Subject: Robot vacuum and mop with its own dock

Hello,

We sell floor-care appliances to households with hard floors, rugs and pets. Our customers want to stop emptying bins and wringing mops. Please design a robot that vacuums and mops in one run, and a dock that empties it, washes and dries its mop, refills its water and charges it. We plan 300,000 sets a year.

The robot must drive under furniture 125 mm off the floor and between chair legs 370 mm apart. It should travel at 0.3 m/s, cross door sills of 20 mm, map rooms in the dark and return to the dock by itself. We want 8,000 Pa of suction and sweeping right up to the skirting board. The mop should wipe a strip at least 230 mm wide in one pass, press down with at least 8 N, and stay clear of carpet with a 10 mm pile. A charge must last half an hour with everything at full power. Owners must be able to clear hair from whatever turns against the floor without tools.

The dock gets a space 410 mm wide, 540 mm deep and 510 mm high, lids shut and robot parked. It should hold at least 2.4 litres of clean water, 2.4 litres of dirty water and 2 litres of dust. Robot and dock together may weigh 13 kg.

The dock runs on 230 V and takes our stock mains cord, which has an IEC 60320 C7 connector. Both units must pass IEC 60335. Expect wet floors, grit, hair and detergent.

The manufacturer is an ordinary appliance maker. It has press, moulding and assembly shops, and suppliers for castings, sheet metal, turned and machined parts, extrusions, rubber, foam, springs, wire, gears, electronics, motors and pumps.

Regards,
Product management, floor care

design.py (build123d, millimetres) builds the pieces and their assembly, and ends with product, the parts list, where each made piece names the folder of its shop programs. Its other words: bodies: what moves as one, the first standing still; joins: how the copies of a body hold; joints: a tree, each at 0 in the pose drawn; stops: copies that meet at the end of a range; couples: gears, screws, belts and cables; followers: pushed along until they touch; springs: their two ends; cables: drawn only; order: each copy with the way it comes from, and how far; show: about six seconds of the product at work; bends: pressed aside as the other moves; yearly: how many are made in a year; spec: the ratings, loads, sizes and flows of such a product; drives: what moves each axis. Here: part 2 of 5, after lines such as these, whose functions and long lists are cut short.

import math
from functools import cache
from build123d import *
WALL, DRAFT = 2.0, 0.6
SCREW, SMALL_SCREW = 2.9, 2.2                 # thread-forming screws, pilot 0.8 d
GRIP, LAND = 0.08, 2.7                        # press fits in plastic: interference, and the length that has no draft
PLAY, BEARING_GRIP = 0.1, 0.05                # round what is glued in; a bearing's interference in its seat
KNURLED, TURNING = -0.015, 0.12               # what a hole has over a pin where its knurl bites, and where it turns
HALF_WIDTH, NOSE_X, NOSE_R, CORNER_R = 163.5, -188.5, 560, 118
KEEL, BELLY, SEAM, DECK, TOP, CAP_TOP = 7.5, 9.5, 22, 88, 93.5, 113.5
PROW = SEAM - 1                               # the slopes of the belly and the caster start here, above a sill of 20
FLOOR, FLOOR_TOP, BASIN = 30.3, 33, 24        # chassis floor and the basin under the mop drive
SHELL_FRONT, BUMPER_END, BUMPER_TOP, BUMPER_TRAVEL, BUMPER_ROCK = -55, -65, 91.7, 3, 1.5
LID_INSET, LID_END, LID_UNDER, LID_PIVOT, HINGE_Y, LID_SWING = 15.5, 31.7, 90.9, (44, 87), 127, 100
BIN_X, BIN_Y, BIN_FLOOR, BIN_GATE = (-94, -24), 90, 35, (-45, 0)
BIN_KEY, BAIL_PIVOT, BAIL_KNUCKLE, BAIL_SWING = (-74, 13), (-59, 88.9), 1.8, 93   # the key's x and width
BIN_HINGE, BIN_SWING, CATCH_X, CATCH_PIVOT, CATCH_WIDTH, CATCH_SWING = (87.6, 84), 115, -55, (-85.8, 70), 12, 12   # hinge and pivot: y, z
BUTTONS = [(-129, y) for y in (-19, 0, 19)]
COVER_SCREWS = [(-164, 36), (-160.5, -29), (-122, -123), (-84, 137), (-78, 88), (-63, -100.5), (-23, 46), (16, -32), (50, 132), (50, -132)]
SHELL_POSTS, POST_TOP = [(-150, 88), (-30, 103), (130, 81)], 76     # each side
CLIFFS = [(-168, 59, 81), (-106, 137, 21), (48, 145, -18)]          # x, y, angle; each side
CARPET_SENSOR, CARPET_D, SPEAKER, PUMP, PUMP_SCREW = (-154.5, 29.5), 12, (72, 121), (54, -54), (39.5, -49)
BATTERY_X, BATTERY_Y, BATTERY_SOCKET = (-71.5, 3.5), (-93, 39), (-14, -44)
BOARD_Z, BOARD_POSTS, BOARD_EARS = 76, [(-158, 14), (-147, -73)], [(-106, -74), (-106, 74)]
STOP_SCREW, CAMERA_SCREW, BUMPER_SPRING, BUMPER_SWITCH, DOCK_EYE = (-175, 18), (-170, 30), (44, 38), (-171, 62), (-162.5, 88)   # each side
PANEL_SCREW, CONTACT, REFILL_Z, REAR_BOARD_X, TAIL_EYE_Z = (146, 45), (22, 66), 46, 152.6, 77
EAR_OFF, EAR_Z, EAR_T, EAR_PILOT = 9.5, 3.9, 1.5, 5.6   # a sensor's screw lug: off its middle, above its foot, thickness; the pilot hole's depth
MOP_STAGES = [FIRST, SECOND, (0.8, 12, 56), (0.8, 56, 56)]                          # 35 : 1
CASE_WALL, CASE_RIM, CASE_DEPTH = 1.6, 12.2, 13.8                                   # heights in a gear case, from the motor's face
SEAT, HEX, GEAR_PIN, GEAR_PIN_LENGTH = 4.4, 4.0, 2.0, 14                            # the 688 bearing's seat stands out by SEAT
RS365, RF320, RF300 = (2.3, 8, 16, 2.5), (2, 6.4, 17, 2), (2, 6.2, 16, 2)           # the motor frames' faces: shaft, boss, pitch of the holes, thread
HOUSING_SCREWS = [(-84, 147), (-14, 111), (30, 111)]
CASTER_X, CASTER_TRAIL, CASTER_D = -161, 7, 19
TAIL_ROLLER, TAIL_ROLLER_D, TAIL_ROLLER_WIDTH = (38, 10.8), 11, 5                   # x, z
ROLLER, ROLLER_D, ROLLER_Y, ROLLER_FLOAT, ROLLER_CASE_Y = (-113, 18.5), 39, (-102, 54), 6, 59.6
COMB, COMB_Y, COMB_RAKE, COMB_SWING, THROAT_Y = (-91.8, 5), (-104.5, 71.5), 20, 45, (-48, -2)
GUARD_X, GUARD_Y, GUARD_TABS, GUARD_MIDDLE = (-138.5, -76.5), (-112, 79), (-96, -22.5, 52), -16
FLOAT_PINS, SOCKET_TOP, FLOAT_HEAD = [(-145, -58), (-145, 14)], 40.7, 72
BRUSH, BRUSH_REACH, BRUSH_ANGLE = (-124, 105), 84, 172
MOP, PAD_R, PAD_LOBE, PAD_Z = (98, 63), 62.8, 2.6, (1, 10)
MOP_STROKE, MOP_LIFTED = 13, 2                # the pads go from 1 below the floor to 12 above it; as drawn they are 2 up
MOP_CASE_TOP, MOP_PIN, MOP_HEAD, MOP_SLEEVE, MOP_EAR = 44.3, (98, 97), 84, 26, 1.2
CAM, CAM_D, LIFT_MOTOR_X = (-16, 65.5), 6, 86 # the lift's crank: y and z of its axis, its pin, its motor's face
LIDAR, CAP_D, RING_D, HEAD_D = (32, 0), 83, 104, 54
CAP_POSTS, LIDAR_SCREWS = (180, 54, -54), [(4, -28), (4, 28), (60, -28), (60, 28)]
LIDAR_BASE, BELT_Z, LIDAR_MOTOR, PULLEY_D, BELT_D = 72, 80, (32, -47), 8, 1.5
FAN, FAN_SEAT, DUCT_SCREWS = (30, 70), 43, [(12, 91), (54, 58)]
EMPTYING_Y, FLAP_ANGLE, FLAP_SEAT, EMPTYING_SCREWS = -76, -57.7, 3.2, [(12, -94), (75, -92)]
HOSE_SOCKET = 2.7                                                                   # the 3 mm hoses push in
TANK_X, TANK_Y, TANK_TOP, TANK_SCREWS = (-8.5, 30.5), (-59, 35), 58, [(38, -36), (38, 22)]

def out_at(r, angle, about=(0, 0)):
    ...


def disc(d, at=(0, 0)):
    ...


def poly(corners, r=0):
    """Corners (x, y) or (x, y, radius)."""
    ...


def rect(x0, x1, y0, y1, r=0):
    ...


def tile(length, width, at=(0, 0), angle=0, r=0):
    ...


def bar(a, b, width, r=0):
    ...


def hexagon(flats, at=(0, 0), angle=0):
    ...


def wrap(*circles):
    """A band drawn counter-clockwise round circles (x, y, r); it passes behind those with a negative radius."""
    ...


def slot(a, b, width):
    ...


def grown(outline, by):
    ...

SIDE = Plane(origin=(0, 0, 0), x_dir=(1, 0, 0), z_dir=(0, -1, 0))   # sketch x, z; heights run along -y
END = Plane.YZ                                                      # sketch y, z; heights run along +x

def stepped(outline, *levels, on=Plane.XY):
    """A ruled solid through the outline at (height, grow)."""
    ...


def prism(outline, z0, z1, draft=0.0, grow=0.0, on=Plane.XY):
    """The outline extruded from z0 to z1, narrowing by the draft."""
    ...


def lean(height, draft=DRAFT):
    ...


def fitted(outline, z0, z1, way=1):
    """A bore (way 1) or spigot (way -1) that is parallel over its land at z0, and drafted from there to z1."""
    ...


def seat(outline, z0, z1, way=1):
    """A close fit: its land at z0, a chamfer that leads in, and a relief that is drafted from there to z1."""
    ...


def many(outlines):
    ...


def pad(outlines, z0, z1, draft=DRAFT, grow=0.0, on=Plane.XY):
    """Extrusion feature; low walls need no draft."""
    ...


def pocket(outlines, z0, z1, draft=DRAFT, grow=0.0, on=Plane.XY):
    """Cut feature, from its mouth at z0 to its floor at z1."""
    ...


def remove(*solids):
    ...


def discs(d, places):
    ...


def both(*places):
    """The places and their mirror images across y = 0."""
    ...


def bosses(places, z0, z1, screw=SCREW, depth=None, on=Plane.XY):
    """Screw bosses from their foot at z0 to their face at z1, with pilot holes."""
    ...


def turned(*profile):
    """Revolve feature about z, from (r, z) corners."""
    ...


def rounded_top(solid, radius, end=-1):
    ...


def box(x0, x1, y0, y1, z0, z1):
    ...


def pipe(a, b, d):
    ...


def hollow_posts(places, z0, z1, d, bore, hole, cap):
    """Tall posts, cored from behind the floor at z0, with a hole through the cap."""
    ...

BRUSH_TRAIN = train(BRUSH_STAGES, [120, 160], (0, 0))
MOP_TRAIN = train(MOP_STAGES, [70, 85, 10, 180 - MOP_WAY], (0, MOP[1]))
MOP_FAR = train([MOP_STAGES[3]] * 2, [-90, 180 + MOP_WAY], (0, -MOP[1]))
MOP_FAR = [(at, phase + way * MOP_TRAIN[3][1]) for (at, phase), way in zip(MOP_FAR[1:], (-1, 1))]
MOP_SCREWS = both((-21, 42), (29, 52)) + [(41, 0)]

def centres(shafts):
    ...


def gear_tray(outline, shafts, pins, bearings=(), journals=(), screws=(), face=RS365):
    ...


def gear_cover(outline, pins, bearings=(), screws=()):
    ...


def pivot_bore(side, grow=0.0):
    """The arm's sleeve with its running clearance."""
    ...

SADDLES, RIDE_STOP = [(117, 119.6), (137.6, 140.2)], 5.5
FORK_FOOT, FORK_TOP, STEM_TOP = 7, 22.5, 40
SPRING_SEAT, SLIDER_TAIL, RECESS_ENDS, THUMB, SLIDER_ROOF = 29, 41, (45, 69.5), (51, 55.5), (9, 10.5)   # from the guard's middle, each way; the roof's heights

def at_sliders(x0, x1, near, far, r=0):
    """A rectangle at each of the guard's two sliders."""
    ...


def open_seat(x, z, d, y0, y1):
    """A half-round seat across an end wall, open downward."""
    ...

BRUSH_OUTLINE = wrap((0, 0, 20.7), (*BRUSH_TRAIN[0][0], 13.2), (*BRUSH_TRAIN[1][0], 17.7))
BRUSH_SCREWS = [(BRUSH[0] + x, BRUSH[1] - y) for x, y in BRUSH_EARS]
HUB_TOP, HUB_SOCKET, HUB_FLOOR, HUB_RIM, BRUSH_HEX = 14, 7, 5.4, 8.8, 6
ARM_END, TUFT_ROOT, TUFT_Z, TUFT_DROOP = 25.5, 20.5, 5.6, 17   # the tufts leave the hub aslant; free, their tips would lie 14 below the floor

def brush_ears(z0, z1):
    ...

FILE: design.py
def make_brush_case_cover():
    with BuildPart() as cover:
        gear_cover(BRUSH_OUTLINE, centres(BRUSH_TRAIN[1:2]), [(0, 0)])
        brush_ears(CASE_RIM, CASE_DEPTH)
    return cover.part


def tuft_top(r):
    return TUFT_Z - (r - TUFT_ROOT) * math.tan(math.radians(TUFT_DROOP))


def make_brush_hub():
    arm = [(8, 6), (17, 7), (ARM_END, 2.6), (ARM_END, -2.6), (20, -2.6), (16, 1), (10, -1)]
    tuft_seat = prism(poly([(TUFT_ROOT, 0), (ARM_END + 1, 0), (ARM_END + 1, tuft_top(ARM_END + 1)), (TUFT_ROOT, TUFT_Z)]), -1.6, 1.6, on=SIDE)
    with BuildPart() as hub:
        add(rounded_top(prism(disc(28), HUB_RIM, 4, 8), 2, 0))
        pad([poly([out_at(math.hypot(x, y), math.degrees(math.atan2(y, x)) + 120 * k) for x, y in arm]) for k in range(3)], HUB_RIM, 3, 2)
        pocket(disc(22), HUB_RIM, 6.3)
        pad(disc(10), 6, HUB_TOP)
        pocket(hexagon(BRUSH_HEX + 0.06), HUB_TOP, HUB_SOCKET)
        pocket(disc(7), 3, HUB_FLOOR)
        pocket(disc(SMALL_SCREW + 0.2), HUB_FLOOR, HUB_SOCKET)
        remove(*[tuft_seat.rotate(Axis.Z, 120 * k) for k in range(3)])
    return hub.part


def bristle_tuft():
    sections = [(r, 1.6, tuft_top(r), 2) for r in (TUFT_ROOT, ARM_END + 1)] + [(33, 2.6, 2.1, 1.4), (39, 3.3, 1.1, 1.3), (48, 4.3, 0.6, 1.3), (BRUSH_REACH, 8.5, 0.1, 1.3)]   # radius, half width, top, thickness
    with BuildPart() as tuft:
        add(Solid.make_loft([rect(-w, w, top - t, top, 0.3)().moved(END.location * Pos(0, 0, r)) for r, w, top, t in sections], ruled=True))
        pocket([poly([(45, k * 1.45), (BRUSH_REACH + 1, k * 3.4 - 0.5), (BRUSH_REACH + 1, k * 3.4 + 0.5)]) for k in (-1.5, -0.5, 0.5, 1.5)], -3, 3, 0)
    return tuft.part


# ---------------------------------------------------------------- mop module
def timed(shaft):
    """The gear turned on by whole teeth until a corner of its pad points along +y; so a corner always meets a flat."""
    at, phase = shaft
    return at, min((phase + 360 * k / MOP_STAGES[3][2] for k in range(MOP_STAGES[3][2])), key=lambda a: abs((-a - 90 + 36) % 72 - 36))


MOP_IDLERS = [MOP_TRAIN[3], MOP_FAR[0]]
MOP_OUTPUTS = [timed(MOP_TRAIN[4]), timed(MOP_FAR[1])]
MOP_PINS = centres(MOP_TRAIN[1:3] + MOP_IDLERS)
MOP_OUTLINE = wrap((0, -MOP[1], 25.6), (*MOP_FAR[0][0], 25.6), (*MOP_TRAIN[3][0], 25.6), (0, MOP[1], 25.6), (*MOP_TRAIN[0][0], 15.2))
CAM_THROW = MOP_STROKE / 2
CAM_ANGLE, CAM_MOPPING = (math.degrees(math.asin(lift / CAM_THROW - 1)) for lift in (MOP_LIFTED, MOP_LIFTED - PAD_Z[0]))
LIFT_SWITCH = (53, 10)
LIFT_VANE = rect(LIFT_SWITCH[0] - MOP[0] - 2.5, -27, -LIFT_SWITCH[1] - 0.8, -LIFT_SWITCH[1] + 0.8)
LIFT_TAB = CAM[1] + CAM_D / 2 - CAM_THROW + MOP_LIFTED
LIFT_TAB_ROOM = box(-80, 3, -CAM[0] - 9.5, -CAM[0] + 9.5, MOP_CASE_TOP - LIFT_TAB, 0)
MOP_EARS = [slot((x, y), (x, 0.85 * y), 13) for x, y in both((MOP_PIN[0] - MOP[0], MOP_PIN[1]))]


def make_mop_case():
    ears, tab, y = both((MOP_PIN[0] - MOP[0], MOP_PIN[1])), MOP_CASE_TOP - LIFT_TAB, -CAM[0]
    guides = [slot((0, -MOP_PIN[1] - 0.6), (0, -MOP_PIN[1] + 0.6), 5.2), disc(5.2, ears[1])]   # the slot takes up the pins' pitch
    with BuildPart() as case:
        gear_tray(MOP_OUTLINE, MOP_TRAIN, MOP_PINS, centres(MOP_OUTPUTS), screws=MOP_SCREWS)
        pad(MOP_EARS, -MOP_EAR, CASE_WALL)
        pad(discs(9.6, ears), -MOP_EAR, -MOP_SLEEVE)
        pad(LIFT_VANE, 0, 2.8)                  # darkens the light fork while the mops are down
        remove(*[fitted(o, -MOP_SLEEVE, CASE_WALL) for o in guides])
        pad([rect(-1.8, 5.7, y - 9, y + 9)] + [rect(5, 11, y + k - 0.9, y + k + 0.9) for k in (-6, 6)], 0, tab - 2.5)
        remove(LIFT_TAB_ROOM)
    return case.part


def make_mop_case_cover():
    with BuildPart() as cover:
        gear_cover(MOP_OUTLINE, MOP_PINS, centres(MOP_OUTPUTS), MOP_SCREWS)
    return cover.part


def d_shaft(d, flat):
    return lambda grow=0: Wire([Edge.make_three_point_arc((flat, half := math.sqrt(d * d / 4 - flat * flat)), (-d / 2, 0), (flat, -half)), Edge.make_line((flat, -half), (flat, half))])


CAM_X, BRACKET_Z, LIFT_POSTS, LIFT_SCREWS = LIFT_MOTOR_X + 3.2, CAM[1] - 7, [(41, CAM[0]), (57, CAM[0])], [(-4.5, 0), (4.5, 0)]   # the N20's two M1.6 holes


def make_lift_cam():
    """A crank whose hub lies in the bracket's saddle, so that the motor's shaft carries only torque."""
    web, length = 3, 6.3
    with BuildPart() as cam:
        pad(disc(7), web, 0, 0)
        pad(slot((0, 0), (CAM_THROW, 0), 7), web, length)
        pad(disc(CAM_D, (CAM_THROW, 0)), length, length + 5)
        pocket(disc(2.4, (CAM_THROW, 0)), web, length + 3)
        pocket(d_shaft(3 - GRIP, 1 - GRIP / 2), 0, length, 0)
    return cam.part


def make_lift_bracket():
    x, (y, z), top = LIFT_MOTOR_X, CAM, CAM[1] + 3
    notch = lambda across, d: prism(wrap((y + across, z, d / 2), (y + across, top + 9, d / 2 + 0.15)), x - 1, x + 7, on=END)
    with BuildPart() as bracket:
        pad(rect(LIFT_POSTS[0][0] - 5.5, CAM_X + 2.6, y - 8.1, y + 8.1, 1), BRACKET_Z, top)
        pocket([rect(LIFT_POSTS[0][0] - 3.6, x + 0.05, y - 6.15, y + 6.15), rect(x + 1.55, CAM_X + 0.2, y - 6.15, y + 6.15)], top, BRACKET_Z + WALL)
        pocket(rect(CAM_X, CAM_X + 5, y - 9, y + 9), top, z - 1.8)
        remove(*[notch(across, d) & box(x - 1, x + 2, y - 9, y + 9, 0, top) for across, d in ((0, 4.2), *[(k, 1.8) for k, _ in LIFT_SCREWS])], pipe((CAM_X, y, z), (CAM_X + 5, y, z), 7.1))
        pocket(discs(SCREW + 0.3, LIFT_POSTS), BRACKET_Z, BRACKET_Z + WALL)
    return bracket.part


def five_sided(r):
    """Five round corners joined by five long arcs: the mean radius r, a corner along x."""
    corner = 0.55 * r
    reach, lean_ = r + PAD_LOBE - corner, math.cos(math.radians(36))
    side = r - PAD_LOBE
    far = ((side - corner) ** 2 - reach ** 2) / (2 * (reach * lean_ - side + corner))
    return wrap(*[c for k in range(5) for c in ((*out_at(reach, 72 * k), corner), (*out_at(-far, 72 * k + 36), far + side))])


PAD_HUB, FASTENER_T, DRIP_HOLES = 30, 0.8, [out_at(41, 18 + 36 * k) for k in range(10)]   # FASTENER_T: each half of the hook and loop


def make_mop_holder():
    z0, z1 = PAD_Z
    with BuildPart() as holder:
        pad(five_sided(PAD_R - 4.5), z1, z1 + 1.8)                                              # the two clear each other however they are put on
        pad(disc(91), z1 + 1.8, z1 + 2.8)                                                       # catches the drips and leads them to the cloth
        pocket(disc(88.6), z1 + 2.8, z1 + 1.8)
        pocket(discs(6, DRIP_HOLES), z1 + 1.8, z1)
        pad([bar(out_at(14, 72 * k), out_at(56, 72 * k), 1.4) for k in range(5)], z1 + 1.8, z1 + 2.8)
        add(rounded_top(prism(disc(PAD_HUB), z1, z0 + 1, 1), 1, 0))
        pocket(disc(PAD_HUB - 3.6), z1 + 3, z0 + 2.8, 1)
        pad(disc(9.2), z0 + 2.5, 23, 1.2)
        pocket(hexagon(HEX + 0.06), 23, SPINDLE_END, grow=lean(23 - SPINDLE_END))
        pocket(disc(MAGNET[0] + 0.04), SPINDLE_END, SPINDLE_END - MAGNET[1], 0)
    return holder.part


SPINDLE_END, MAGNET = 7.5, (4, 3)


def make_mop_pad():
    height = PAD_Z[1] - PAD_Z[0] - 2 * FASTENER_T
    with BuildPart() as cloth:
        pad(five_sided(PAD_R), 0, height, 0)
        pocket(disc(PAD_HUB + 1), 0, height, 0)
    return cloth.part


# ---------------------------------------------------------------- robot body
def plan(back=0.0):
    """The outline from above; back: how far the nose is drawn in."""
    nose, y = NOSE_X + NOSE_R + back, HALF_WIDTH - CORNER_R
    x = nose - math.sqrt((NOSE_R - CORNER_R) ** 2 - y * y)
    return wrap((0, 0, HALF_WIDTH), (x, y, CORNER_R), (nose, 0, NOSE_R), (x, -y, CORNER_R))


PLAN = plan()
RECESS = 6.3        # the shell steps in by this behind the bumper
MOP_RECESS = 158
BASIN_OUTLINE = wrap((MOP[0], -MOP[1], 27.5), (MOP[0] + MOP_FAR[0][0][0], -22.4, 27.5), (MOP[0] + MOP_FAR[0][0][0], 22.4, 27.5), (MOP[0], MOP[1], 27.5),
                     (MOP[0] + MOP_TRAIN[0][0][0], -MOP_TRAIN[0][0][1], 17.1))
ROLLER_BAY = rect(-142, -75.5, -114, 80, 5)
# the emptying door in the rear panel, its frame, the opening behind it and the pad round that: x of the front edge, y of the back edge, bottom, top, corner
DOOR, DOOR_FRAME, DOOR_T = (69.3, -129.5, 33.8, 75.6, 3), (66.5, -126, 31.5, 77.7, 4), 1.5
DOOR_OPENING, DOOR_PAD = (79, -131.8, 35.5, 64, 1), (65, -124.5, 30, 79, 4)
RIM_TOP, RIM_PARTS = 72, [rect(-200, -91, -170, -104), rect(-200, -139, 104, 170)] + [rect(105, 170, s * 52, s * 108) for s in (-1, 1)]
DRIPS = [(62, -77), (64, 46), (66, -84)]   # over the left pad, the right pad, and the tank's overflow
PLUG, CLIFF_DEPTH = (5, 3), 9.5   # a floor sensor's socket comes up through the chassis, and its lead is plugged in from above
CLIFF_PLUG, CARPET_PLUG = (-6.9, 2.5), (CARPET_SENSOR[0] - 2, CARPET_SENSOR[1])   # off the sensor's middle, clear of what stands above
CLIFF_PLACES = [((x, side * y), side * angle) for x, y, angle in CLIFFS for side in (-1, 1)]
CLIFF_LEADS = [out_at(CLIFF_PLUG[1], angle + 90, out_at(CLIFF_PLUG[0], angle, at)) for at, angle in CLIFF_PLACES]
FORKS = [*zip(both(BUMPER_SWITCH), (180, 0)), (LIFT_SWITCH, 0)]   # each with its turn
EYES = [*zip(both(DOCK_EYE), (0, 180))]
SOCKET_SCREWS = [(BATTERY_SOCKET[0], BATTERY_SOCKET[1] + s * (EAR_OFF + 1)) for s in (-1, 1)]
SENSOR_SCREWS = [out_at(EAR_OFF, 90 + turn, at) for at, turn in FORKS + EYES] + SOCKET_SCREWS


def either_side(corners):
    return [poly([(c[0], side * c[1], *c[2:]) for c in corners]) for side in (-1, 1)]


def cliff_outlines(length, width, r=0):
    return [tile(length, width, at, angle, r) for at, angle in CLIFF_PLACES]


def sockets(outlines, z0, z1, wall=1.4, fit=PLAY):
    """Low walls that locate a unit."""
    add([prism(o, z0, z1, DRAFT, wall).cut(prism(o, z0, z1, grow=fit / 2)) for o in many(outlines)])

def make_chassis():
    posts = both(*SHELL_POSTS)
    pilots = both(*HOUSING_SCREWS) + BRUSH_SCREWS + DUCT_SCREWS + EMPTYING_SCREWS + TANK_SCREWS + [PUMP_SCREW]
    pins = FLOAT_PINS + both(MOP_PIN)
    battery = rect(*BATTERY_X, *BATTERY_Y, 0.6)
    with BuildPart() as chassis:
        pad(PLAN, FLOOR, FLOOR_TOP, grow=-RECESS - 2.5)
        add(prism(PLAN, FLOOR, FLOOR_TOP, grow=-2.5) & box(SHELL_FRONT + 3, 200, -200, 200, 0, 50))
        pad(BASIN_OUTLINE, FLOOR, BASIN, grow=WALL)
        pocket(BASIN_OUTLINE, FLOOR_TOP, BASIN + WALL)
        add(prism(battery, FLOOR, 14, DRAFT, 2.1).cut(prism(battery, 14, FLOOR, DRAFT, 0.5)))
        pad([rect(-40, 32, s * 113.4, s * 115.4) for s in (-1, 1)] + [rect(5, 7, -114, 114), rect(-70, -68.4, 41, 100)], FLOOR, 14)
        add(prism(ROLLER_BAY, FLOOR, 20, DRAFT, 1.8))
        rim = prism(PLAN, FLOOR_TOP, RIM_TOP, DRAFT, -RECESS - 2.6).cut(prism(PLAN, RIM_TOP, FLOOR_TOP, DRAFT, -RECESS - 5.6))
        add([rim & prism(o, FLOOR_TOP, RIM_TOP, DRAFT) for o in RIM_PARTS])
        ribs = [rect(x, x + 1.6, 40, 114 if x > -40 else 97) for x in (-54, -37, -12)] + [rect(-70, 6, y, y + 1.6) for y in (60, 78, 96)] + [rect(x, x + 1.6, -114, -94) for x in (-37, -12)]
        pad(ribs, FLOOR, 14)
        pad(rect(-75, -72.5, BATTERY_Y[0] - 1, BATTERY_Y[1] + 1), FLOOR, 20)
        pocket(ROLLER_BAY, 20, FLOOR_TOP)
        pocket([rect(-146, -140, -17, 20), tile(8, 12, (-143, FLOAT_PINS[0][1]))], 20, FLOOR)
        pocket(rect(-160, -140, ROLLER_CASE_Y - 1, ROLLER_CASE_Y + 17, 2), FLOOR_TOP, 20)
        pocket(either_side([(-76, 103.8), (-41, 103.8), (-41, 115.5), (38, 115.5), (38, 141.5), (29, 141.5), (21, 155), (21, 170), (-76, 170)]), FLOOR_TOP, FLOOR)
        for y0, y1 in SADDLES:
            ribs = [rect(-78.5, -38.5, s * y0, s * y1) for s in (-1, 1)]
            pad(ribs, FLOOR, FLOOR_TOP)
            pad(ribs, FLOOR, 17)
        pad([rect(-41, -38.5, s * 114, s * SADDLES[1][1]) for s in (-1, 1)], FLOOR_TOP, 17)
        remove(pivot_bore(-1), pivot_bore(1))
        hollow_posts([p for p in posts if p[0] != SHELL_POSTS[1][0]], FLOOR, POST_TOP, 9.6, 6.2, SCREW + 0.3, WALL)
        hollow_posts(both(SHELL_POSTS[1]), FLOOR, POST_TOP - WALL, 9.6, 6.2, SCREW + 0.3, WALL)
        hollow_posts(BOARD_POSTS, FLOOR, BOARD_Z, 6.4, 3.6, 0.8 * SCREW, 9)
        pad(discs(2.2 * SCREW, pilots), FLOOR, BASIN)
        pocket(discs(0.8 * SCREW, pilots), FLOOR_TOP, BASIN)
        bosses([PUMP_SCREW], FLOOR_TOP, FLOOR_TOP + 2.9, depth=2.9)
        bosses(COVER_SCREWS, FLOOR, SEAM, depth=9.5)
        bosses(both(CAMERA_SCREW), FLOOR_TOP, 42, depth=9)
        bosses(both(PANEL_SCREW), FLOOR_TOP, 41, depth=8.5)
        pad(bar(*LIFT_POSTS, 1.6), FLOOR_TOP, BRACKET_Z - 2)
        pad([rect(6, 70, CAM[0] + k - 0.8, CAM[0] + k + 0.8) for k in (-4.5, 4.5)], FLOOR, BASIN + 0.5)
        hollow_posts(LIFT_POSTS, FLOOR, BRACKET_Z, 6.4, 3.6, 0.8 * SCREW, 9)
        pad([tile(5, 2, (TAIL_ROLLER[0], y)) for y in (-4.4, 4.4)], FLOOR, TAIL_ROLLER[1] + 1.7)
        pad(discs(2.2 * SCREW, both(STOP_SCREW)), FLOOR_TOP, 39)
        pocket(discs(0.8 * SCREW, both(STOP_SCREW)), FLOOR, 39)
        pad(discs(9.6, pins), FLOOR, SOCKET_TOP)
        remove(*[fitted(o, 35.5, end) for o in discs(5 - GRIP, pins) for end in (FLOOR, SOCKET_TOP)])
        pad(disc(10.6, (CASTER_X, 0)), FLOOR, FORK_TOP)
        pad(disc(10.6, (CASTER_X, 0)), FLOOR_TOP, STEM_TOP - 0.3)
        pocket(disc(6.9, (CASTER_X, 0)), FORK_TOP, STEM_TOP)
        pad([rect(-168, -166, s * (BUMPER_SPRING[0] - 5), s * (BUMPER_SPRING[0] + 5)) for s in (-1, 1)], FLOOR_TOP, 43)
        pad([rect(-173, -167, s * BUMPER_SPRING[0] + k - 0.8, s * BUMPER_SPRING[0] + k + 0.8) for s in (-1, 1) for k in (-4.2, 4.2)], FLOOR_TOP, 43)
        pad([tile(8.8, 14.8, at) for at in both(BUMPER_SWITCH)], FLOOR, FLOOR_TOP)
        sockets(cliff_outlines(22, 8) + [disc(CARPET_D, CARPET_SENSOR)], FLOOR, FLOOR - 2.8, fit=-GRIP / 2)
        sockets([tile(6, 12, at) for at in both(BUMPER_SWITCH) + [LIFT_SWITCH]] + [tile(5, 12, at) for at in both(DOCK_EYE)] + [disc(28, SPEAKER), disc(20, PUMP)], FLOOR_TOP, FLOOR_TOP + 2.8)
        bosses(SENSOR_SCREWS, FLOOR_TOP, FLOOR_TOP + EAR_Z, SMALL_SCREW, EAR_PILOT)
        pad(discs(5.4, DRIPS), FLOOR_TOP, 40)                                                    # water outlets over the pads
        pocket(discs(HOSE_SOCKET, DRIPS), FLOOR, 40)
        remove(box(DOOR_PAD[0] - 1, 200, -200, DOOR_PAD[1] + 0.5, FLOOR, FLOOR_TOP).cut(prism(disc(2 * (HALF_WIDTH - FLAP_SEAT) - 0.4), 0, TOP)))   # clears the door's pad
        pocket(discs(22, both(MOP)), BASIN, BASIN + WALL)
        pocket(disc(9, BIN_GATE), FLOOR_TOP, FLOOR_TOP - 0.7)                                    # clears the bin well's sprue mark
        plugs = [tile(*PLUG, at, angle) for at, (_, angle) in zip(CLIFF_LEADS, CLIFF_PLACES)] + [tile(*PLUG, CARPET_PLUG, 90)]
        pin_x, pin_y = BRUSH_TRAIN[1][0]
        holes = [disc(21, BRUSH), disc(4, (BRUSH[0] + pin_x, BRUSH[1] - pin_y)), tile(8 + PLAY, 14 + PLAY, BATTERY_SOCKET)]
        pocket(plugs, FLOOR, FLOOR_TOP + 2.8, grow=0.2)
        pocket(holes + [disc(2.5, out_at(7, 60 * k, SPEAKER)) for k in range(6)], FLOOR, FLOOR_TOP)
    return chassis.part


def dish(inset):
    """The bottom cover's outside, or with inset its inside."""
    rim = plan(5.5)
    levels = [(PLAN, KEEL + inset, -38), (plan(4.5), PROW - 4 + inset, -7.3 - 0.8 * inset), (rim, PROW + inset, -1 - inset), (rim, SEAM - 0.2 + inset, -0.9 - inset)]
    bowl = Solid.make_loft([outline(grow).moved(Pos(0, 0, z)) for outline, z, grow in levels], ruled=True)
    return bowl.cut(prism(poly([(-200, 0), (11, 0), (11, KEEL + inset - 0.2), (0, BELLY + inset), (-200, BELLY + inset)]), -170, 170, on=SIDE))


def make_bottom_cover():
    mops, caster, brush = discs(MOP_RECESS, both(MOP)), disc(41, (CASTER_X, 0)), disc(56, BRUSH)
    wells, sensor, (roller_x, roller_z) = cliff_outlines(20, 6.4, 1), FLOOR - CLIFF_DEPTH, TAIL_ROLLER   # the wells' rims hold the cliff sensors up
    under_belly = box(-200, 200, -200, 200, 0, SEAM - 2).cut(dish(WALL / 2))
    with BuildPart() as cover:
        add(dish(0))
        inside = dish(WALL).cut(*[prism(o, 0, SEAM + 3, DRAFT, WALL) for o in mops], prism(caster, 0, SEAM + 3, DRAFT, WALL),
                                *[prism(o, 0, SEAM + 3, DRAFT) for o in discs(10.2, COVER_SCREWS)], stepped(brush, (BELLY, 2.5), (BELLY + 6.5, -7)))
        remove(inside)
        add([stepped(o, (KEEL, 6.2), (sensor, 1.6)).cut(under_belly) for o in wells])
        remove(*[stepped(o, (KEEL, 4.6), (sensor, 0)) for o in wells])
        pad([tile(7, 3, (roller_x, y)) for y in (-4.4, 4.4)], KEEL + 1, roller_z + 1.6)
        pad(discs(9.6, COVER_SCREWS), SEAM - 1, SEAM)
        pad(rect(NOSE_X + 6.5, NOSE_X + 8.5, -6, 6), SEAM - 0.2, SEAM + 1)                              # stiffens the rim ahead of the caster
        pocket(mops + [caster, rect(88, 170, -170, 170)], 0, SEAM + 1)
        remove(stepped(brush, (BELLY - 1, 0.5), (BELLY + 4.5, -8)))
        pocket(discs(6.6, COVER_SCREWS), 0, SEAM - WALL)
        pocket(discs(SCREW + 0.3, COVER_SCREWS), SEAM - WALL, SEAM)
        wheels = either_side([(-41, 115.5, 4), (39, 115.5, 4), (39, 142, 3), (29, 143), (12, 157.5), (-41, 157.5, 4)])
        pocket(wheels + [grown(rect(*GUARD_X, *GUARD_Y, 5), 0.6), disc(11, BRUSH), disc(CARPET_D - 2, CARPET_SENSOR), disc(2.8, (30, -14)), tile(TAIL_ROLLER_D + 1, TAIL_ROLLER_WIDTH, (roller_x, 0))], 0, SEAM + 1, grow=0.3)
        pocket([rect(GUARD_X[0] - 3.6, GUARD_X[0] + 1, y - 8.2, y + 8.2, 1) for y in GUARD_TABS] + at_sliders(GUARD_X[1] - 2, -72, THUMB[0], RECESS_ENDS[1] + 1, 2), 0, SEAM + 1)
        remove(prism(wrap((roller_x, roller_z, 1.6), (roller_x, roller_z + 9, 1.7)), -6, 6, on=SIDE))
        pocket(poly([(-65, -87), (-9, -87), (-3, -81), (-3, 35), (-65, 35)], 1), BELLY, BELLY + 0.4)     # rating label's recess
    return cover.part


def skin(inset, top=TOP):
    return rounded_top(prism(PLAN, SEAM, top - inset, DRAFT, -inset), 5 - inset)


def lid_recess(grow):
    well = prism(PLAN, TOP + 1, DECK - grow, DRAFT, 0.5 - LID_INSET + grow) & prism(rect(-200, LID_END + 1.4 + grow, -200, 200), TOP + 1, DECK - grow, DRAFT)
    return well.cut(prism(disc(RING_D - 2 * grow, LIDAR), DECK - grow, TOP + 1, DRAFT))


PANEL_OUTLINE = poly([(30.5, 10), (180, 10), (180, 83), (35, 83, 8)])
NOSE_OPENING = poly([(-200, 10), (BUMPER_END - 6.3, 10), (BUMPER_END - 10.8, DECK - 8), (-200, DECK - 8)])   # behind the bumper
BIN_OUTLINE = rect(*BIN_X, -BIN_Y, BIN_Y, 4)
BUTTON_OUTLINE = slot(BUTTONS[0], BUTTONS[-1], 20)
CAP_SCREWS = [out_at(CAP_D / 2 - 3.4, a, LIDAR) for a in CAP_POSTS]


def make_top_shell():
    behind = lambda x: prism(rect(x, 200, -200, 200), SEAM, TOP + 1, DRAFT)
    px, pz = LID_PIVOT
    with BuildPart() as shell:
        add((skin(0) & behind(SHELL_FRONT - 0.5)).cut(lid_recess(0)))
        pad(PLAN, SEAM, DECK, grow=-RECESS)
        pad(rect(-13, LID_END + 2, -48, 48, 1), DECK, DECK + 0.8)
        remove((skin(WALL) & behind(SHELL_FRONT + 1.5)).cut(lid_recess(WALL)), prism(PLAN, SEAM, DECK - WALL, DRAFT, -RECESS - WALL))
        pocket([NOSE_OPENING, PANEL_OUTLINE], -170, 170, 0, on=SIDE)
        bosses(both(*SHELL_POSTS[:2]), DECK - 1, POST_TOP, depth=10)
        bosses(both(SHELL_POSTS[2]), TOP - 1, POST_TOP, depth=15.5)
        bosses(LIDAR_SCREWS, TOP - 1, LIDAR_BASE + WALL, depth=17.5)
        add([prism(rect(x, x + 1.5, -170, 170), TOP - 1, TOP - 5, DRAFT) & skin(1) for x in (78, 92, 142)])
        lugs = [s * HINGE_Y + k for s in (-1, 1) for k in (-8.6, 8.6)]
        pad([rect(px - 6, px + 6, y - 1.2, y + 1.2) for y in lugs], TOP - 1, pz - 2)
        remove(*[open_seat(px, pz, 4.2, y - 2, y + 2) & box(0, 60, -170, 170, pz - 3, TOP) for y in lugs])
        pocket([rect(19, LID_END + 4.5, s * (HINGE_Y - 7), s * (HINGE_Y + 7)) for s in (-1, 1)], DECK - 3, TOP - WALL)
        pocket([BIN_OUTLINE, grown(BUTTON_OUTLINE, 0.1), tile(BIN_KEY[1] + 1.4, 3.2, (BIN_KEY[0], BIN_Y))], DECK, DECK - WALL)
        pocket(rect(-110, -90, -80, -52, 4), DECK, DECK - 0.9)                                    # finger recess
        pocket(tile(16, 14, (MAIN_SOCKETS["battery"][0], -73.5)), DECK - WALL, DECK - 1.5)         # clears the battery's socket
        pocket([disc(HEAD_D + 4, LIDAR)] + discs(SMALL_SCREW + 0.2, CAP_SCREWS), TOP, TOP - WALL)
        remove(prism(disc(RING_D + 2, LIDAR), TOP - 0.4, TOP).cut(prism(disc(RING_D, LIDAR), DECK, TOP)))
    return shell.part


REAR_BOARD_SCREWS = [(-10, CONTACT[1] + 2), (10, CONTACT[1] + 2)]
CONTACT_X, CONTACT_T = 162.4, 0.5
TAIL_EYE = tile(22, 6, (0, TAIL_EYE_Z), r=2)   # faces the dock's beacon as the robot backs in
PAD_NOTCH_TOP = 26.5   # clears the raised pads
PAD_NOTCH = poly([(86, 10), (200, 10), (200, PAD_NOTCH_TOP), (89, PAD_NOTCH_TOP, 3)])


def tail_band(inset0, inset1):
    ring = lambda inset: prism(disc(2 * (HALF_WIDTH - inset)), SEAM, TOP, DRAFT)
    return ring(inset0).cut(ring(inset1)) & box(10, 200, -200, 200, 0, 100)


def doorway(size, inset0, inset1, grow=0.0):
    """A patch of the rear panel between two insets; its front edge stands square to x and its back edge square to y, so that neither runs out to a feather."""
    front, back, z0, z1, r = size
    across = prism(poly([(front, z0, r), (200, z0), (200, z1), (front, z1, r)]), 100, 200, grow=grow, on=SIDE)
    along = prism(poly([(back, z0, r), (back, z1, r), (-200, z1), (-200, z0)]), 0, 200, grow=grow, on=END)
    return tail_band(inset0, inset1) & across & along


def make_rear_panel():
    with BuildPart() as panel:
        add(tail_band(0, WALL) & prism(PANEL_OUTLINE, -170, 170, grow=-0.25, on=SIDE))
        remove(prism(PAD_NOTCH, -170, 170, on=SIDE))
        add(doorway(DOOR_PAD, 1, FLAP_SEAT))
        remove(doorway(DOOR_FRAME, -1, 0.3), doorway(DOOR, -1, DOOR_T), doorway(DOOR_OPENING, -1, FLAP_SEAT + 1))
        pocket([rect(104, 138, z, z + 2.5, 1) for z in range(42, 74, 5)], 40, 170, 0, on=END)   # exhaust slots
        inside = prism(disc(2 * HALF_WIDTH - 2.6), SEAM, TOP)
        for x, y in both(PANEL_SCREW):
            add(prism(rect(y - 5, y + 5, 41, 43.2), 165, x - 4, DRAFT, 0.15, END) & inside)
            pocket(slot((x, y), (x - 10, y), SCREW + 0.3), 40, 45, 0)
        bosses(REAR_BOARD_SCREWS, HALF_WIDTH - 2, REAR_BOARD_X, SMALL_SCREW, 7.5, END)
        add([prism(tile(1.2, 14, (y, 71)), 165, REAR_BOARD_X, DRAFT, 0.1, END) & inside for y in (-36, 36)])   # back the board where its plugs are pushed in
        for y in (-CONTACT[0], CONTACT[0]):
            add(prism(tile(14, 16, (y, CONTACT[1]), r=2), 155, CONTACT_X, DRAFT, on=END).cut(prism(disc(2 * HALF_WIDTH - 3.4), SEAM, TOP)))
            pocket(tile(2.6, 1.3, (y, CONTACT[1] + 6.75)), 150, 170, 0, on=END)
        pocket([disc(8 + PLAY, (0, REFILL_Z)), TAIL_EYE], 150, 170, 0, on=END)
    return panel.part


def make_emptying_flap():
    """It fills the door's rebate. The robot's own suction draws it shut; the dock's bends it open about its glued front edge."""
    with BuildPart() as flap:
        add(doorway(DOOR, 0.1, DOOR_T, -0.25))
    return flap.part


def make_charging_contact():
    t = CONTACT_T
    with BuildPart() as contact:
        pad(rect(-6, 6, -7, 6, 1), 0, t, on=END)
        with BuildSketch(SIDE):
            with BuildLine():
                Polyline((-12, 6.5), (-12, 7), (-t, 7))
                RadiusArc((-t, 7), (t, 6), 2 * t)
                Line((t, 6), (0, 6))
                RadiusArc((0, 6), (-t, 6.5), -t)
                Line((-t, 6.5), (-12, 6.5))
            make_face()
        extrude(amount=1, both=True)
    return contact.part


def make_lid():
    with BuildPart() as lid:
        pad(PLAN, LID_UNDER, TOP, 0, -LID_INSET)
        add(prism(PLAN, LID_UNDER, DECK, DRAFT, -LID_INSET - 7).cut(prism(PLAN, DECK, LID_UNDER, DRAFT, -LID_INSET - 8.2), box(10, 200, -200, 200, 0, TOP)))
        pocket([rect(LID_END, 200, -200, 200), disc(RING_D + 1.2, LIDAR), grown(BUTTON_OUTLINE, 1.2)], TOP, LID_UNDER)
        pocket(slot((NOSE_X + LID_INSET + 2.5, -16), (NOSE_X + LID_INSET + 2.5, 16), 2), LID_UNDER, TOP - 1.6)   # nail grip
    return lid.part


def make_lid_hinge():
    """Sketched about its pivot; a goose neck that comes up through the deck."""
    outer, inner, under = 20.4, 16, LID_UNDER - LID_PIVOT[1]
    neck = poly([(-24, under), (-24, under - 2), (-outer, under - 2), (-outer, -outer, 19.4), (2.6, -outer), (1.9, -0.3), (-1.2, 1.1), (-3, -inner), (-inner, -inner, 12.5), (-inner, under - 2), (-14, under - 2), (-14, under)])
    with BuildPart() as hinge:
        for way in (-1, 1):
            pad(neck, 0, way * 6.7)
            pad(disc(4.1), 0, way * 10)
    return hinge.part


def make_button_strip():
    with BuildPart() as strip:
        pad(BUTTON_OUTLINE, DECK - WALL - 1.2, DECK - WALL, grow=2.5)
        add(rounded_top(prism(BUTTON_OUTLINE, DECK - WALL, TOP - 0.2, 1), 1))
        pocket(BUTTON_OUTLINE, DECK - WALL - 1.2, TOP - 1.4, 1, -1.3)
        pad(discs(2.6, BUTTONS), TOP - 1, BOARD_Z + BOARD_T + 2.6)
        pocket([tile(8, 1.1, (BUTTONS[0][0], y)) for y in (-9.5, 9.5)], TOP, TOP - 0.35)
    return strip.part


# ---------------------------------------------------------------- bumper
CAMERA_WINDOW, SIDE_WINDOW, WINDOW_Z, WINDOW_STEP = rect(-35, 35, -16.5, 16.5, 5), rect(76, 99, -17, 17, 4), 55, 0.8
BUMPER_PAD = -183.5


def nose_band(inset0, inset1):
    return prism(PLAN, -100, 100, grow=-inset0).cut(prism(PLAN, -100, 100, grow=-inset1)) & box(-200, BUMPER_END, -200, 200, -100, 100)


def window_rooms(grow=0.0):
    openings = [CAMERA_WINDOW, SIDE_WINDOW, lambda g=0: SIDE_WINDOW(g).mirror(Plane.YZ)]
    return [prism(o, -200, -160, grow=grow, on=END).moved(Pos(0, 0, WINDOW_Z)) for o in openings]


def bumper_slots():
    x, y = STOP_SCREW
    return [slot((x - BUMPER_TRAVEL + 0.2, s * y), (x - 0.2, s * y), 5.9) for s in (-1, 1)]


def rim_marks():
    """Fine grooves along the top."""
    rim = PLAN(-8.6)
    spots = [(rim.position_at(k / 280), rim.tangent_at(k / 280)) for k in range(280)]
    return [tile(1.5, 5, (p.X, p.Y), math.degrees(math.atan2(t.Y, t.X))) for p, t in spots if p.X < BUMPER_END - 3]


def make_bumper():
    x, z = BUMPER_END, BUMPER_TOP - 1.8
    room = rounded_top(prism(PLAN, SEAM - 3, z, grow=-2.2), 3).moved(Pos(x, 0, 55) * Rot(0, -DRAFT, 0) * Pos(-x, 0, -55))
    room &= prism(rect(-HALF_WIDTH + 2.2, HALF_WIDTH - 2.2, 0, 120), x + 1, -200, DRAFT, on=END)
    within = prism(PLAN, 0, TOP, grow=-1.2)
    with BuildPart() as bumper:
        add(rounded_top(prism(PLAN, SEAM + 0.5, BUMPER_TOP), 5) & box(-200, x, -200, 200, 0, 100))
        remove(room, prism(PLAN, DECK - 1, TOP, grow=-12))
        remove(nose_band(-1, WINDOW_STEP) & prism(rect(-103, 103, WINDOW_Z - 20, WINDOW_Z + 20, 6), -200, -150, on=END))
        for s in (-1, 1):
            y, (spring_y, spring_z) = s * STOP_SCREW[1], BUMPER_SPRING
            tongues = [(rect(y - 6, y + 6, FLOOR - 2.3, FLOOR - 0.1), -169.5), (rect(s * 3, s * 10, FLOOR_TOP + 0.1, FLOOR_TOP + 2.2), -175),
                       (tile(1.8, 5, (s * BUMPER_SWITCH[1], 41.5)), BUMPER_SWITCH[0] - BUMPER_TRAVEL / 2), (disc(8, (s * spring_y, spring_z)), BUMPER_PAD), (disc(3.9, (s * spring_y, spring_z)), BUMPER_PAD + 4)]
            add([prism(outline, NOSE_X, end, DRAFT, on=END) & within for outline, end in tongues])
        pocket([disc(1.8, (s * BUMPER_SPRING[0], BUMPER_SPRING[1])) for s in (-1, 1)], BUMPER_PAD + 4, BUMPER_PAD - 1.5, on=END)
        pocket(bumper_slots(), FLOOR - 3, FLOOR, 0)
        remove(*window_rooms())
        pocket(rim_marks(), BUMPER_TOP, BUMPER_TOP - 0.4)
    return bumper.part


def window(outline):
    with BuildPart() as pane:
        add(nose_band(WINDOW_STEP, WINDOW_STEP + 1.4) & prism(outline, -200, -160, on=END))
    return pane.part


def make_camera_window():
    return window(grown(CAMERA_WINDOW, -0.07))


def make_side_window():
    return window(grown(SIDE_WINDOW, -0.07))


def make_bumper_strip():
    with BuildPart() as strip:
        add(nose_band(-1.3, 0) & prism(slot((-220, 30.5), (-80.5, 30.5), 6), -170, 170, on=SIDE))
    return strip.part


# ---------------------------------------------------------------- bin and air path
def bin_body(inset, bottom, outline=BIN_OUTLINE):
    """Solid of the bin well's shape, whose front bottom edge is cut back over the roller."""
    slope = poly([(-105, 100), (-105, 60 + 1.4 * inset), (-45 + 1.4 * inset, 0), (0, 0), (0, 100)])
    return prism(outline, DECK, bottom, DRAFT, -inset) & prism(slope, -100, 100, on=SIDE).moved(Pos(0, 0, -4))


INLET, OUTLET, EMPTYING = rect(THROAT_Y[0] + 2, THROAT_Y[1] - 2, 54, 67, 3), slot((-18, 76), (48, 76), 8), rect(-81.5, -64.5, 41, 60, 2)
GASKET_WIDTH, GASKET_T, CHANNEL = 3.5, 2, 0.9
GASKETS = [(INLET, -1), (OUTLET, 1), (EMPTYING, 1)]


def bin_ports():
    return [prism(INLET, -130, BIN_X[0] + 4, on=END), *[prism(o, BIN_X[1] - 4, 20, on=END) for o in (OUTLET, EMPTYING)]]


WELL_EARS = [slot(at, (at[0], at[1] * 0.85), 11) for at in both(SHELL_POSTS[1])] + [slot(at, (BIN_X[0], at[1]), 9) for at in BOARD_EARS]


def well_vents():
    return [prism(rect(66, 84, z, z + 2, 0.8), BIN_X[1] - 4, 20, on=END) for z in range(46, 64, 4)]


def make_bin_well():
    with BuildPart() as well:
        add(bin_body(-WALL, FLOOR_TOP) & box(-120, 0, -120, 120, 0, DECK - WALL))
        pad(WELL_EARS, POST_TOP - WALL, POST_TOP)
        pad(discs(2.2 * SCREW, BOARD_EARS), POST_TOP - WALL, POST_TOP - 8)
        remove(bin_body(0, BIN_FLOOR))
        for port, way in GASKETS:
            span, x = port(GASKET_WIDTH).bounding_box(), BIN_X[way > 0]
            pocket(rect(x - way * 3, x + way * CHANNEL, span.min.X - 0.8, span.max.X + 0.8), DECK, span.min.Y - 0.3)
        pocket(discs(0.8 * SCREW, BOARD_EARS) + discs(SCREW + 0.3, both(SHELL_POSTS[1])), POST_TOP, POST_TOP - 8, 0)
        pocket(disc(9, BIN_GATE), BIN_FLOOR, BIN_FLOOR - 0.7)                                   # clears the bin's sprue mark
        remove(*bin_ports(), *well_vents())
    return well.part


def gasket(port):
    with BuildPart() as foam:
        pad(port, 0, GASKET_T, grow=GASKET_WIDTH)
        pocket(port, 0, GASKET_T)
    return foam.part


def make_inlet_gasket():
    return gasket(INLET)


def make_outlet_gasket():
    return gasket(OUTLET)


def make_emptying_gasket():
    return gasket(EMPTYING)


FILTER_Z = (70, 80)
FILTER_MAGNET = (BIN_X[0] + 2.3, 6, 76)   # its front face; a switch on the main board finds it only with filter and bin in place
BIN_TOP, BIN_PANEL = DECK - WALL, rect(BIN_X[0] + 7, BIN_X[1] + 10, -BIN_Y + 8, BIN_Y - 8, 1)
BAIL_Z, BAIL_PIN = (DECK - 0.6, BAIL_PIVOT[1] + BAIL_KNUCKLE), (1.5, 8)
TUB_Y, TUB_STEP = (-82, 85), -38   # the tub is drawn in at one end for the catch, and at the other for the hinge
TUB = poly([(BIN_X[0], TUB_Y[0]), (TUB_STEP - 1, TUB_Y[0], 1), (TUB_STEP, -BIN_Y), (BIN_X[1], -BIN_Y), (BIN_X[1], TUB_Y[1]), (BIN_X[0], TUB_Y[1])], 4)
BIN_KNUCKLES, BIN_KNUCKLE = (BIN_X[0] + 10, BIN_X[1] - 10), 2   # x where the tub's lugs and the lid's knuckles meet; their radius
CATCH_BACK, CATCH_END, CATCH_HOOK, CATCH_PIN, CATCH_SEAT = -87.2, 50, 80.5, (2, 18), (TUB_Y[0] + 0.3, 60)   # the seat of its spring: y, z


def barbs(x, wall, z, width, height):
    """A catch on each end of a tub, square below and ramped above."""
    return [prism(poly([(s * (wall - 1), z), (s * (wall + height), z), (s * (wall + height), z + 0.6), (s * (wall - 0.1), z + 3), (s * (wall - 1), z + 3)]), x - width / 2, x + width / 2, on=END) for s in (-1, 1)]


def latch_loops(x, wall, top, barb, width, thickness):
    """A lid's two sprung loops, which snap over the barbs and are lifted off by a fingertip."""
    for s in (-1, 1):
        y = s * (wall + 0.15 + thickness / 2)
        pad(tile(width, 3, (x, y + s * (thickness / 2 - 1.5))), top - 1.4, top)
        pad(tile(width, thickness, (x, y)), top - 1.4, barb - 3.2)
        pocket(tile(width - 6, thickness + 2, (x, y + s * 0.9)), top, barb - 0.1)


def bail_pin_rooms(fit):
    x, z = BAIL_PIVOT
    return [pipe((x, s * (BIN_Y - 8 - BAIL_PIN[1] / 2), z), (x, s * 150, z), BAIL_PIN[0] + fit) for s in (-1, 1)]


def bin_hinge_rooms(fit):
    return [pipe((x - s * (BAIL_PIN[1] / 2 + 0.4), *BIN_HINGE), (x + s * 60, *BIN_HINGE), BAIL_PIN[0] + fit) for x, s in zip(BIN_KNUCKLES, (-1, 1))]


def catch_pin_room(fit):
    return pipe((CATCH_X + CATCH_PIN[1] / 2, *CATCH_PIVOT), (CATCH_X - 90, *CATCH_PIVOT), CATCH_PIN[0] + fit)


def on_end(outline, y0, y1, profile=None):
    """A lug on an end of the bin: its outline in x and z, drafted from y0 out to y1, and cut to a profile in y and z."""
    lug = prism(outline, -y0, -y1, DRAFT, on=SIDE)
    return lug & prism(profile, BIN_X[0], BIN_X[1], on=END) if profile else lug

def make_bin():
    (left, right), (y, z), (py, pz), r = TUB_Y, BIN_HINGE, CATCH_PIVOT, BIN_KNUCKLE
    stop = out_at(r, 90 - BIN_SWING, BIN_HINGE)   # wide open, the lid lies on the lugs' sloping backs
    lug = poly([(right - 1, z + r - 0.1), (*out_at(-r * math.tan(math.radians(BIN_SWING / 2)) + 0.11, -BIN_SWING, stop), r - 0.1), out_at(13, -BIN_SWING, stop)])
    cheek = poly([(left + 1, pz - 4), (py - 2.6, pz - 3, 2.5), (py - 2.6, pz + 3, 2.5), (left + 1, pz + 4)])
    pressed = out_at(py - CATCH_BACK, 180 + CATCH_SWING, out_at(pz - CATCH_END - 1.5, CATCH_SWING - 90, CATCH_PIVOT))
    with BuildPart() as dust_bin:
        add(bin_body(0.4, BIN_FLOOR, TUB) & box(-120, 0, -120, 120, 0, BIN_TOP))
        add(bin_body(0.4, BIN_FLOOR) & on_end(rect(-100, TUB_STEP + 2, 30, BIN_FLOOR + 1.8), left + 2, -BIN_Y))
        add([on_end(tile(4, 20, (x + s * 2.1, z - 6)), right - 1.5, BIN_Y, lug) for x, s in zip(BIN_KNUCKLES, (-1, 1))])
        add([on_end(tile(1.6, 22, (x, 50)), right - 1.5, BIN_Y) & bin_body(0.4, BIN_FLOOR) for x in (-72, -46)])                   # guide it into the well
        add([on_end(tile(2.9, 12, (CATCH_X + s * (CATCH_PIN[1] - 2.9) / 2, pz)), left + 1.5, -BIN_Y, cheek) for s in (-1, 1)])
        add([on_end(tile(8, 1.6, (CATCH_X, pz + 5)), left + 1.5, CATCH_BACK), on_end(tile(8, 1.6, (CATCH_X, pressed[1] + 0.8)), left + 1.5, pressed[0])])   # the catch's two stops
        add([on_end(disc(d, (CATCH_X, CATCH_SEAT[1])), left + 1.5, CATCH_SEAT[0] - proud) for d, proud in ((5, 0), (2.6, 1.2))])
        remove(bin_body(2.1, BIN_FLOOR + 1.7, TUB))
        posts = [(x, right - 3.4) for x in (-68, -36)] + [(x, left + 3.4) for x in (-68, -44)]
        pad([tile(1.6, 4, at) for at in posts], BIN_FLOOR + 1, FILTER_Z[0], 0.5, 0.15)                                           # the filter lies on these
        remove(*bin_ports(), *bin_hinge_rooms(KNURLED), catch_pin_room(KNURLED))
    return dust_bin.part


def make_bin_catch():
    """A rocker: a thumb on its paddle draws its hook off the lid's keeper, and the hook's ramp lets the lid be pressed shut."""
    (y, z), back, tip = CATCH_PIVOT, CATCH_BACK, TUB_Y[0] - 2
    side = poly([(back - 1.8, CATCH_END, 0.8), (back, CATCH_END), (back, z - 2.3), (y + 2.2, z - 2.2, 2.1), (y + 2.2, z + 2.2, 2.1), (back, z + 2.3), (back, CATCH_HOOK), (tip, CATCH_HOOK),
                 (tip, CATCH_HOOK + 0.6), (back, CATCH_HOOK + 4.4), (back - 1.8, CATCH_HOOK + 4.4, 0.8)])
    with BuildPart() as catch:
        add(on_end(tile(CATCH_WIDTH, 40, (CATCH_X, z)), back - 2, TUB_Y[0], side))
        add(on_end(disc(2.6, (CATCH_X, CATCH_SEAT[1])), back, back + 1.2))
        pocket([tile(CATCH_WIDTH - 3, 1.2, (CATCH_X, CATCH_END + k)) for k in (3, 5.5, 8)], 1.8 - back, 1.4 - back, on=SIDE)     # thumb grip
        remove(catch_pin_room(TURNING))
    return catch.part


def make_bin_lid():
    (y, z), r, wall = BIN_HINGE, BIN_KNUCKLE, TUB_Y[0]
    knuckle = poly([(y - r, BIN_TOP), (y - r + 0.05, z - r, r - 0.1), (y + r - 0.1, z - r, r - 0.1), (y + r - 0.05, BIN_TOP)])
    keeper = poly([(wall, BIN_TOP), (wall - 0.1, CATCH_HOOK - 2.4), (wall - 2.2, CATCH_HOOK - 2.4), (wall - 3.5, CATCH_HOOK - 0.9), (wall - 3.5, CATCH_HOOK - 0.05), (wall - 1.8, CATCH_HOOK - 0.05), (wall - 1.8, BIN_TOP)])
    with BuildPart() as lid:
        pad([grown(BIN_OUTLINE, -0.4), tile(BIN_KEY[1], 2.4, (BIN_KEY[0], BIN_Y))], BIN_TOP, DECK - 0.6)
        add(prism(BIN_OUTLINE, BIN_TOP, BAIL_Z[1], DRAFT, -0.4) & prism(BIN_PANEL, BIN_TOP, TOP, DRAFT))
        remove(prism(rect(BIN_X[0] + 9, BIN_X[1] - 6, wall + 5.5, TUB_Y[1] - 5.5), BIN_TOP, BAIL_Z[1] - WALL, DRAFT).cut(*[prism(tile(4.5, 9, at), TOP, BIN_TOP, DRAFT) for at in both((BAIL_PIVOT[0], BIN_Y - 10))]))
        add([prism(knuckle, x, x - s * 6, on=END) & prism(tile(5.3, 10, (x - s * 2.75, y)), BIN_TOP, 70, DRAFT) for x, s in zip(BIN_KNUCKLES, (-1, 1))])
        add(prism(keeper, CATCH_X - 6, CATCH_X + 6, on=END) & prism(tile(10, 20, (CATCH_X, wall)), BIN_TOP, 70, DRAFT))
        pocket([tile(6, 8, at) for at in both((BAIL_PIVOT[0], BIN_Y - 4))], BAIL_Z[0], BAIL_PIVOT[1] - BAIL_KNUCKLE - 0.1)
        remove(*bail_pin_rooms(KNURLED), *bin_hinge_rooms(TURNING))
        add(prism(TUB, BIN_TOP, BIN_TOP - 2.8, grow=-3.3).cut(prism(TUB, BIN_TOP - 2.8, BIN_TOP, grow=-4.7)))
        pad([tile(20, 1.4, at) for at in both((-74, 60.3))], BAIL_Z[1] - 1, FILTER_Z[1])         # hold the filter down
    return lid.part


def make_bin_handle():
    """A bail that lies round the lid's panel; the square heels behind its pins stop it upright."""
    (x, z), (z0, z1), r = BAIL_PIVOT, BAIL_Z, BAIL_KNUCKLE
    knuckle = poly([(x - r, z - r, r - 0.05), (x + r, z - r, r - 0.05), (x + r, z1), (x - r, z1)])
    with BuildPart() as handle:
        pad(BIN_OUTLINE, z1, z0, grow=-0.6)
        pocket([grown(BIN_PANEL, 0.35), rect(x, 0, -100, 100)], z0, z1)
        pad(rect(BIN_X[0] - 5, BIN_X[0] + 2, -76, -56, 2), z1 - 1.6, z1)   # finger tab
        add([prism(knuckle, s * (BIN_Y - 7.6), s * (BIN_Y - 0.7), on=SIDE) for s in (-1, 1)])
        remove(*bail_pin_rooms(TURNING))
    return handle.part


def seal(outline, inside, outside, taper):
    """A rubber band on a lid's skirt; the two insets are its faces, and its taper leads it in."""
    with BuildPart() as band:
        add(stepped(outline, (0, -outside), (-2.6, -outside - taper)))
        pocket(outline, 0, -2.6, grow=-inside)
    return band.part


def make_bin_seal():   # squeezed from 1.5 to 1.2
    return seal(TUB, 3.3, 1.8, 0.6)


def make_bin_flap():
    with BuildPart() as flap:
        pad(rect(-23, 23, -9.5, 9.5, 2), 0, 1)
    return flap.part


def make_port_flap():   # its tongue keeps the dust in while the bin is carried
    span = EMPTYING().bounding_box()
    with BuildPart() as flap:
        pad(EMPTYING, 0, 0.8, grow=3)
        remove(prism(EMPTYING, 0, 0.8).cut(prism(EMPTYING, 0, 0.8, grow=-1), box(-100, 0, span.max.Y - 3, 100, 0, 0.8)))
    return flap.part


def hood(outlines, screws, tops):
    """A duct that the chassis floor closes from below and the bin well from the front."""
    add([prism(o, FLOOR_TOP, top, DRAFT) for o, top in zip(outlines, tops)])
    pad([slot(a, b, 8) for a, b in screws], FLOOR_TOP, FLOOR_TOP + WALL)
    remove(*[prism(o, FLOOR_TOP, top - 1.8, DRAFT, -1.8) for o, top in zip(outlines, tops)])
    pocket(discs(SCREW + 0.3, [a for a, _ in screws]), FLOOR_TOP, FLOOR_TOP + WALL)
    remove(bin_body(-WALL, FLOOR_TOP - 1), box(-60, BIN_X[1] - 5, -120, 120, 0, 100))


def make_fan_duct():
    with BuildPart() as duct:
        hood([rect(-34, -9, -26, 62, 3), wrap((-26, 58, 15), (*FAN, 21))], [(at, ((at[0] + FAN[0]) / 2, (at[1] + FAN[1]) / 2)) for at in DUCT_SCREWS], (83, FAN_SEAT))
        pocket(disc(32, FAN), FAN_SEAT, FAN_SEAT - 1.8)
    return duct.part


def make_emptying_duct():
    wall = lambda s: [(-30, EMPTYING_Y + s * 14), (28 + s * 5, EMPTYING_Y + s * 14, 24), (*out_at(s * 10, FLAP_ANGLE + 90, out_at(131, FLAP_ANGLE)), 24), out_at(s * 10, FLAP_ANGLE + 90, out_at(180, FLAP_ANGLE))]
    with BuildPart() as duct:
        hood([poly(wall(-1) + wall(1)[::-1])], [(EMPTYING_SCREWS[0], (12, -84)), (EMPTYING_SCREWS[1], (67, -101))], (66,))
        add(prism(disc(2 * (HALF_WIDTH - FLAP_SEAT)), SEAM, TOP, DRAFT), mode=Mode.INTERSECT)
    return duct.part


def make_fan_mount():
    with BuildPart() as mount:
        turned((13, -1.8), (16.4, -1.8), (16.4, 0), (34, 0), (34, 4.8), (31.6, 4.8), (31.6, 3), (13, 3))
    return mount.part


def make_fan_pad():   # the deck squeezes it from 11 to 9, and so holds the blower down
    with BuildPart() as foam:
        pad(tile(20, 24, r=4), 0, 11, 0)
    return foam.part


def make_muffler():
    with BuildPart() as foam:
        pad(rect(-13, 13, -10, 10, 2), 0, 10, 0)
    return foam.part


# ---------------------------------------------------------------- water
TANK = rect(*TANK_X, *TANK_Y, 5)
TANK_NIPPLES = [(10, -50), (-1, -50), (-2, -38)]   # to the pump, from the refill valve, vent and overflow


def make_water_tank():
    with BuildPart() as tank:
        add(rounded_top(prism(TANK, FLOOR_TOP + 1.6, TANK_TOP, 1), 2.5))
        remove(rounded_top(prism(TANK, FLOOR_TOP + 1.6, TANK_TOP - 1.4, 1, -1.4), 1.1))
        pad(discs(5.2, TANK_NIPPLES), TANK_TOP - 1, TANK_TOP + 5)
        pad(disc(5.6, TANK_NIPPLES[0]), TANK_TOP - 1, FLOOR_TOP + 6)                            # dip tube
        pocket(discs(HOSE_SOCKET, TANK_NIPPLES[1:]), TANK_TOP - 2, TANK_TOP + 5)
        pocket(disc(HOSE_SOCKET + 0.3, TANK_NIPPLES[0]), FLOOR_TOP + 6, TANK_TOP + 5)
    return tank.part


def make_water_tank_floor():
    with BuildPart() as floor:
        pad([TANK] + [slot(at, (at[0] - 10, at[1]), 8) for at in TANK_SCREWS], FLOOR_TOP, FLOOR_TOP + 1.6)
        add(prism(TANK, FLOOR_TOP + 1.6, FLOOR_TOP + 3.1, grow=-1.5).cut(prism(TANK, FLOOR_TOP, TANK_TOP, grow=-2.6)))
        pocket(discs(SCREW + 0.3, TANK_SCREWS), FLOOR_TOP, FLOOR_TOP + 1.6)
    return floor.part


# ---------------------------------------------------------------- lidar
BEARING_Z, ROTOR_TOP, HEAD_TOP, HEAD_LIFT, CAP_BOTTOM, GROOVE_D = 76.5, 85, 107, 1.2, 104.2, 50
INDEX_R, INDEX_TEETH = 24.7, 18   # a crown of teeth under the rotor runs through a light fork; one narrow tooth marks straight ahead
INDEX_FORK = tile(4.5, 7, (LIDAR[0], LIDAR[1] + INDEX_R))
RANGING_SCREWS, RANGING_SEAT = both((0, 19)), ROTOR_TOP + EAR_PILOT


def make_turret_cap():
    with BuildPart() as cap:
        add(rounded_top(prism(disc(CAP_D, LIDAR), CAP_BOTTOM, CAP_TOP, 1), 1.5))
        pocket(disc(CAP_D - 4, LIDAR), CAP_BOTTOM, CAP_TOP - WALL, 1)
        pad([tile(5.6, 5.2 if a == 180 else 7.5, at, a, 2) for at, a in zip(CAP_SCREWS, CAP_POSTS)], CAP_TOP - 1, TOP)
        pad(disc(8, LIDAR), CAP_TOP - WALL, HEAD_TOP + HEAD_LIFT)   # keeps the head and its bearing on their seats when the robot lies on its back
        pocket(disc(5.6, LIDAR), HEAD_TOP + HEAD_LIFT, CAP_TOP - WALL)
        pocket(discs(0.8 * SMALL_SCREW + 0.1, CAP_SCREWS), TOP, CAP_TOP - WALL)
    return cap.part


def make_lidar_base():
    z = LIDAR_BASE + WALL
    with BuildPart() as base:
        pad([rect(-1, 65, -33, 33, 5), slot(LIDAR, LIDAR_MOTOR, 29)], LIDAR_BASE, z)
        pad(disc(28, LIDAR), z, BEARING_Z)
        add(seat(disc(25 + BEARING_GRIP, LIDAR), BEARING_Z, BEARING_Z + 7, -1))
        pocket(disc(21.5, LIDAR), LIDAR_BASE, BEARING_Z + 5, 1.5)
        pocket(disc(6, LIDAR), BEARING_Z + 5, BEARING_Z + 7)
        pocket(discs(SCREW + 0.3, LIDAR_SCREWS) + [disc(RF300[1] + 0.1, LIDAR_MOTOR), grown(INDEX_FORK, PLAY / 2)] + discs(RF300[3] + 0.2, LIDAR_MOTOR_SCREWS), LIDAR_BASE, z)
    return base.part


LIDAR_MOTOR_SCREWS = [(LIDAR_MOTOR[0] + k * RF300[2] / 2, LIDAR_MOTOR[1]) for k in (-1, 1)]


def grooved(r):
    """The corners of a groove for the round belt, going up."""
    return [(r + 1.5, BELT_Z - 1.3), (r, BELT_Z - 0.8), (r, BELT_Z + 0.8), (r + 1.5, BELT_Z + 1.3)]
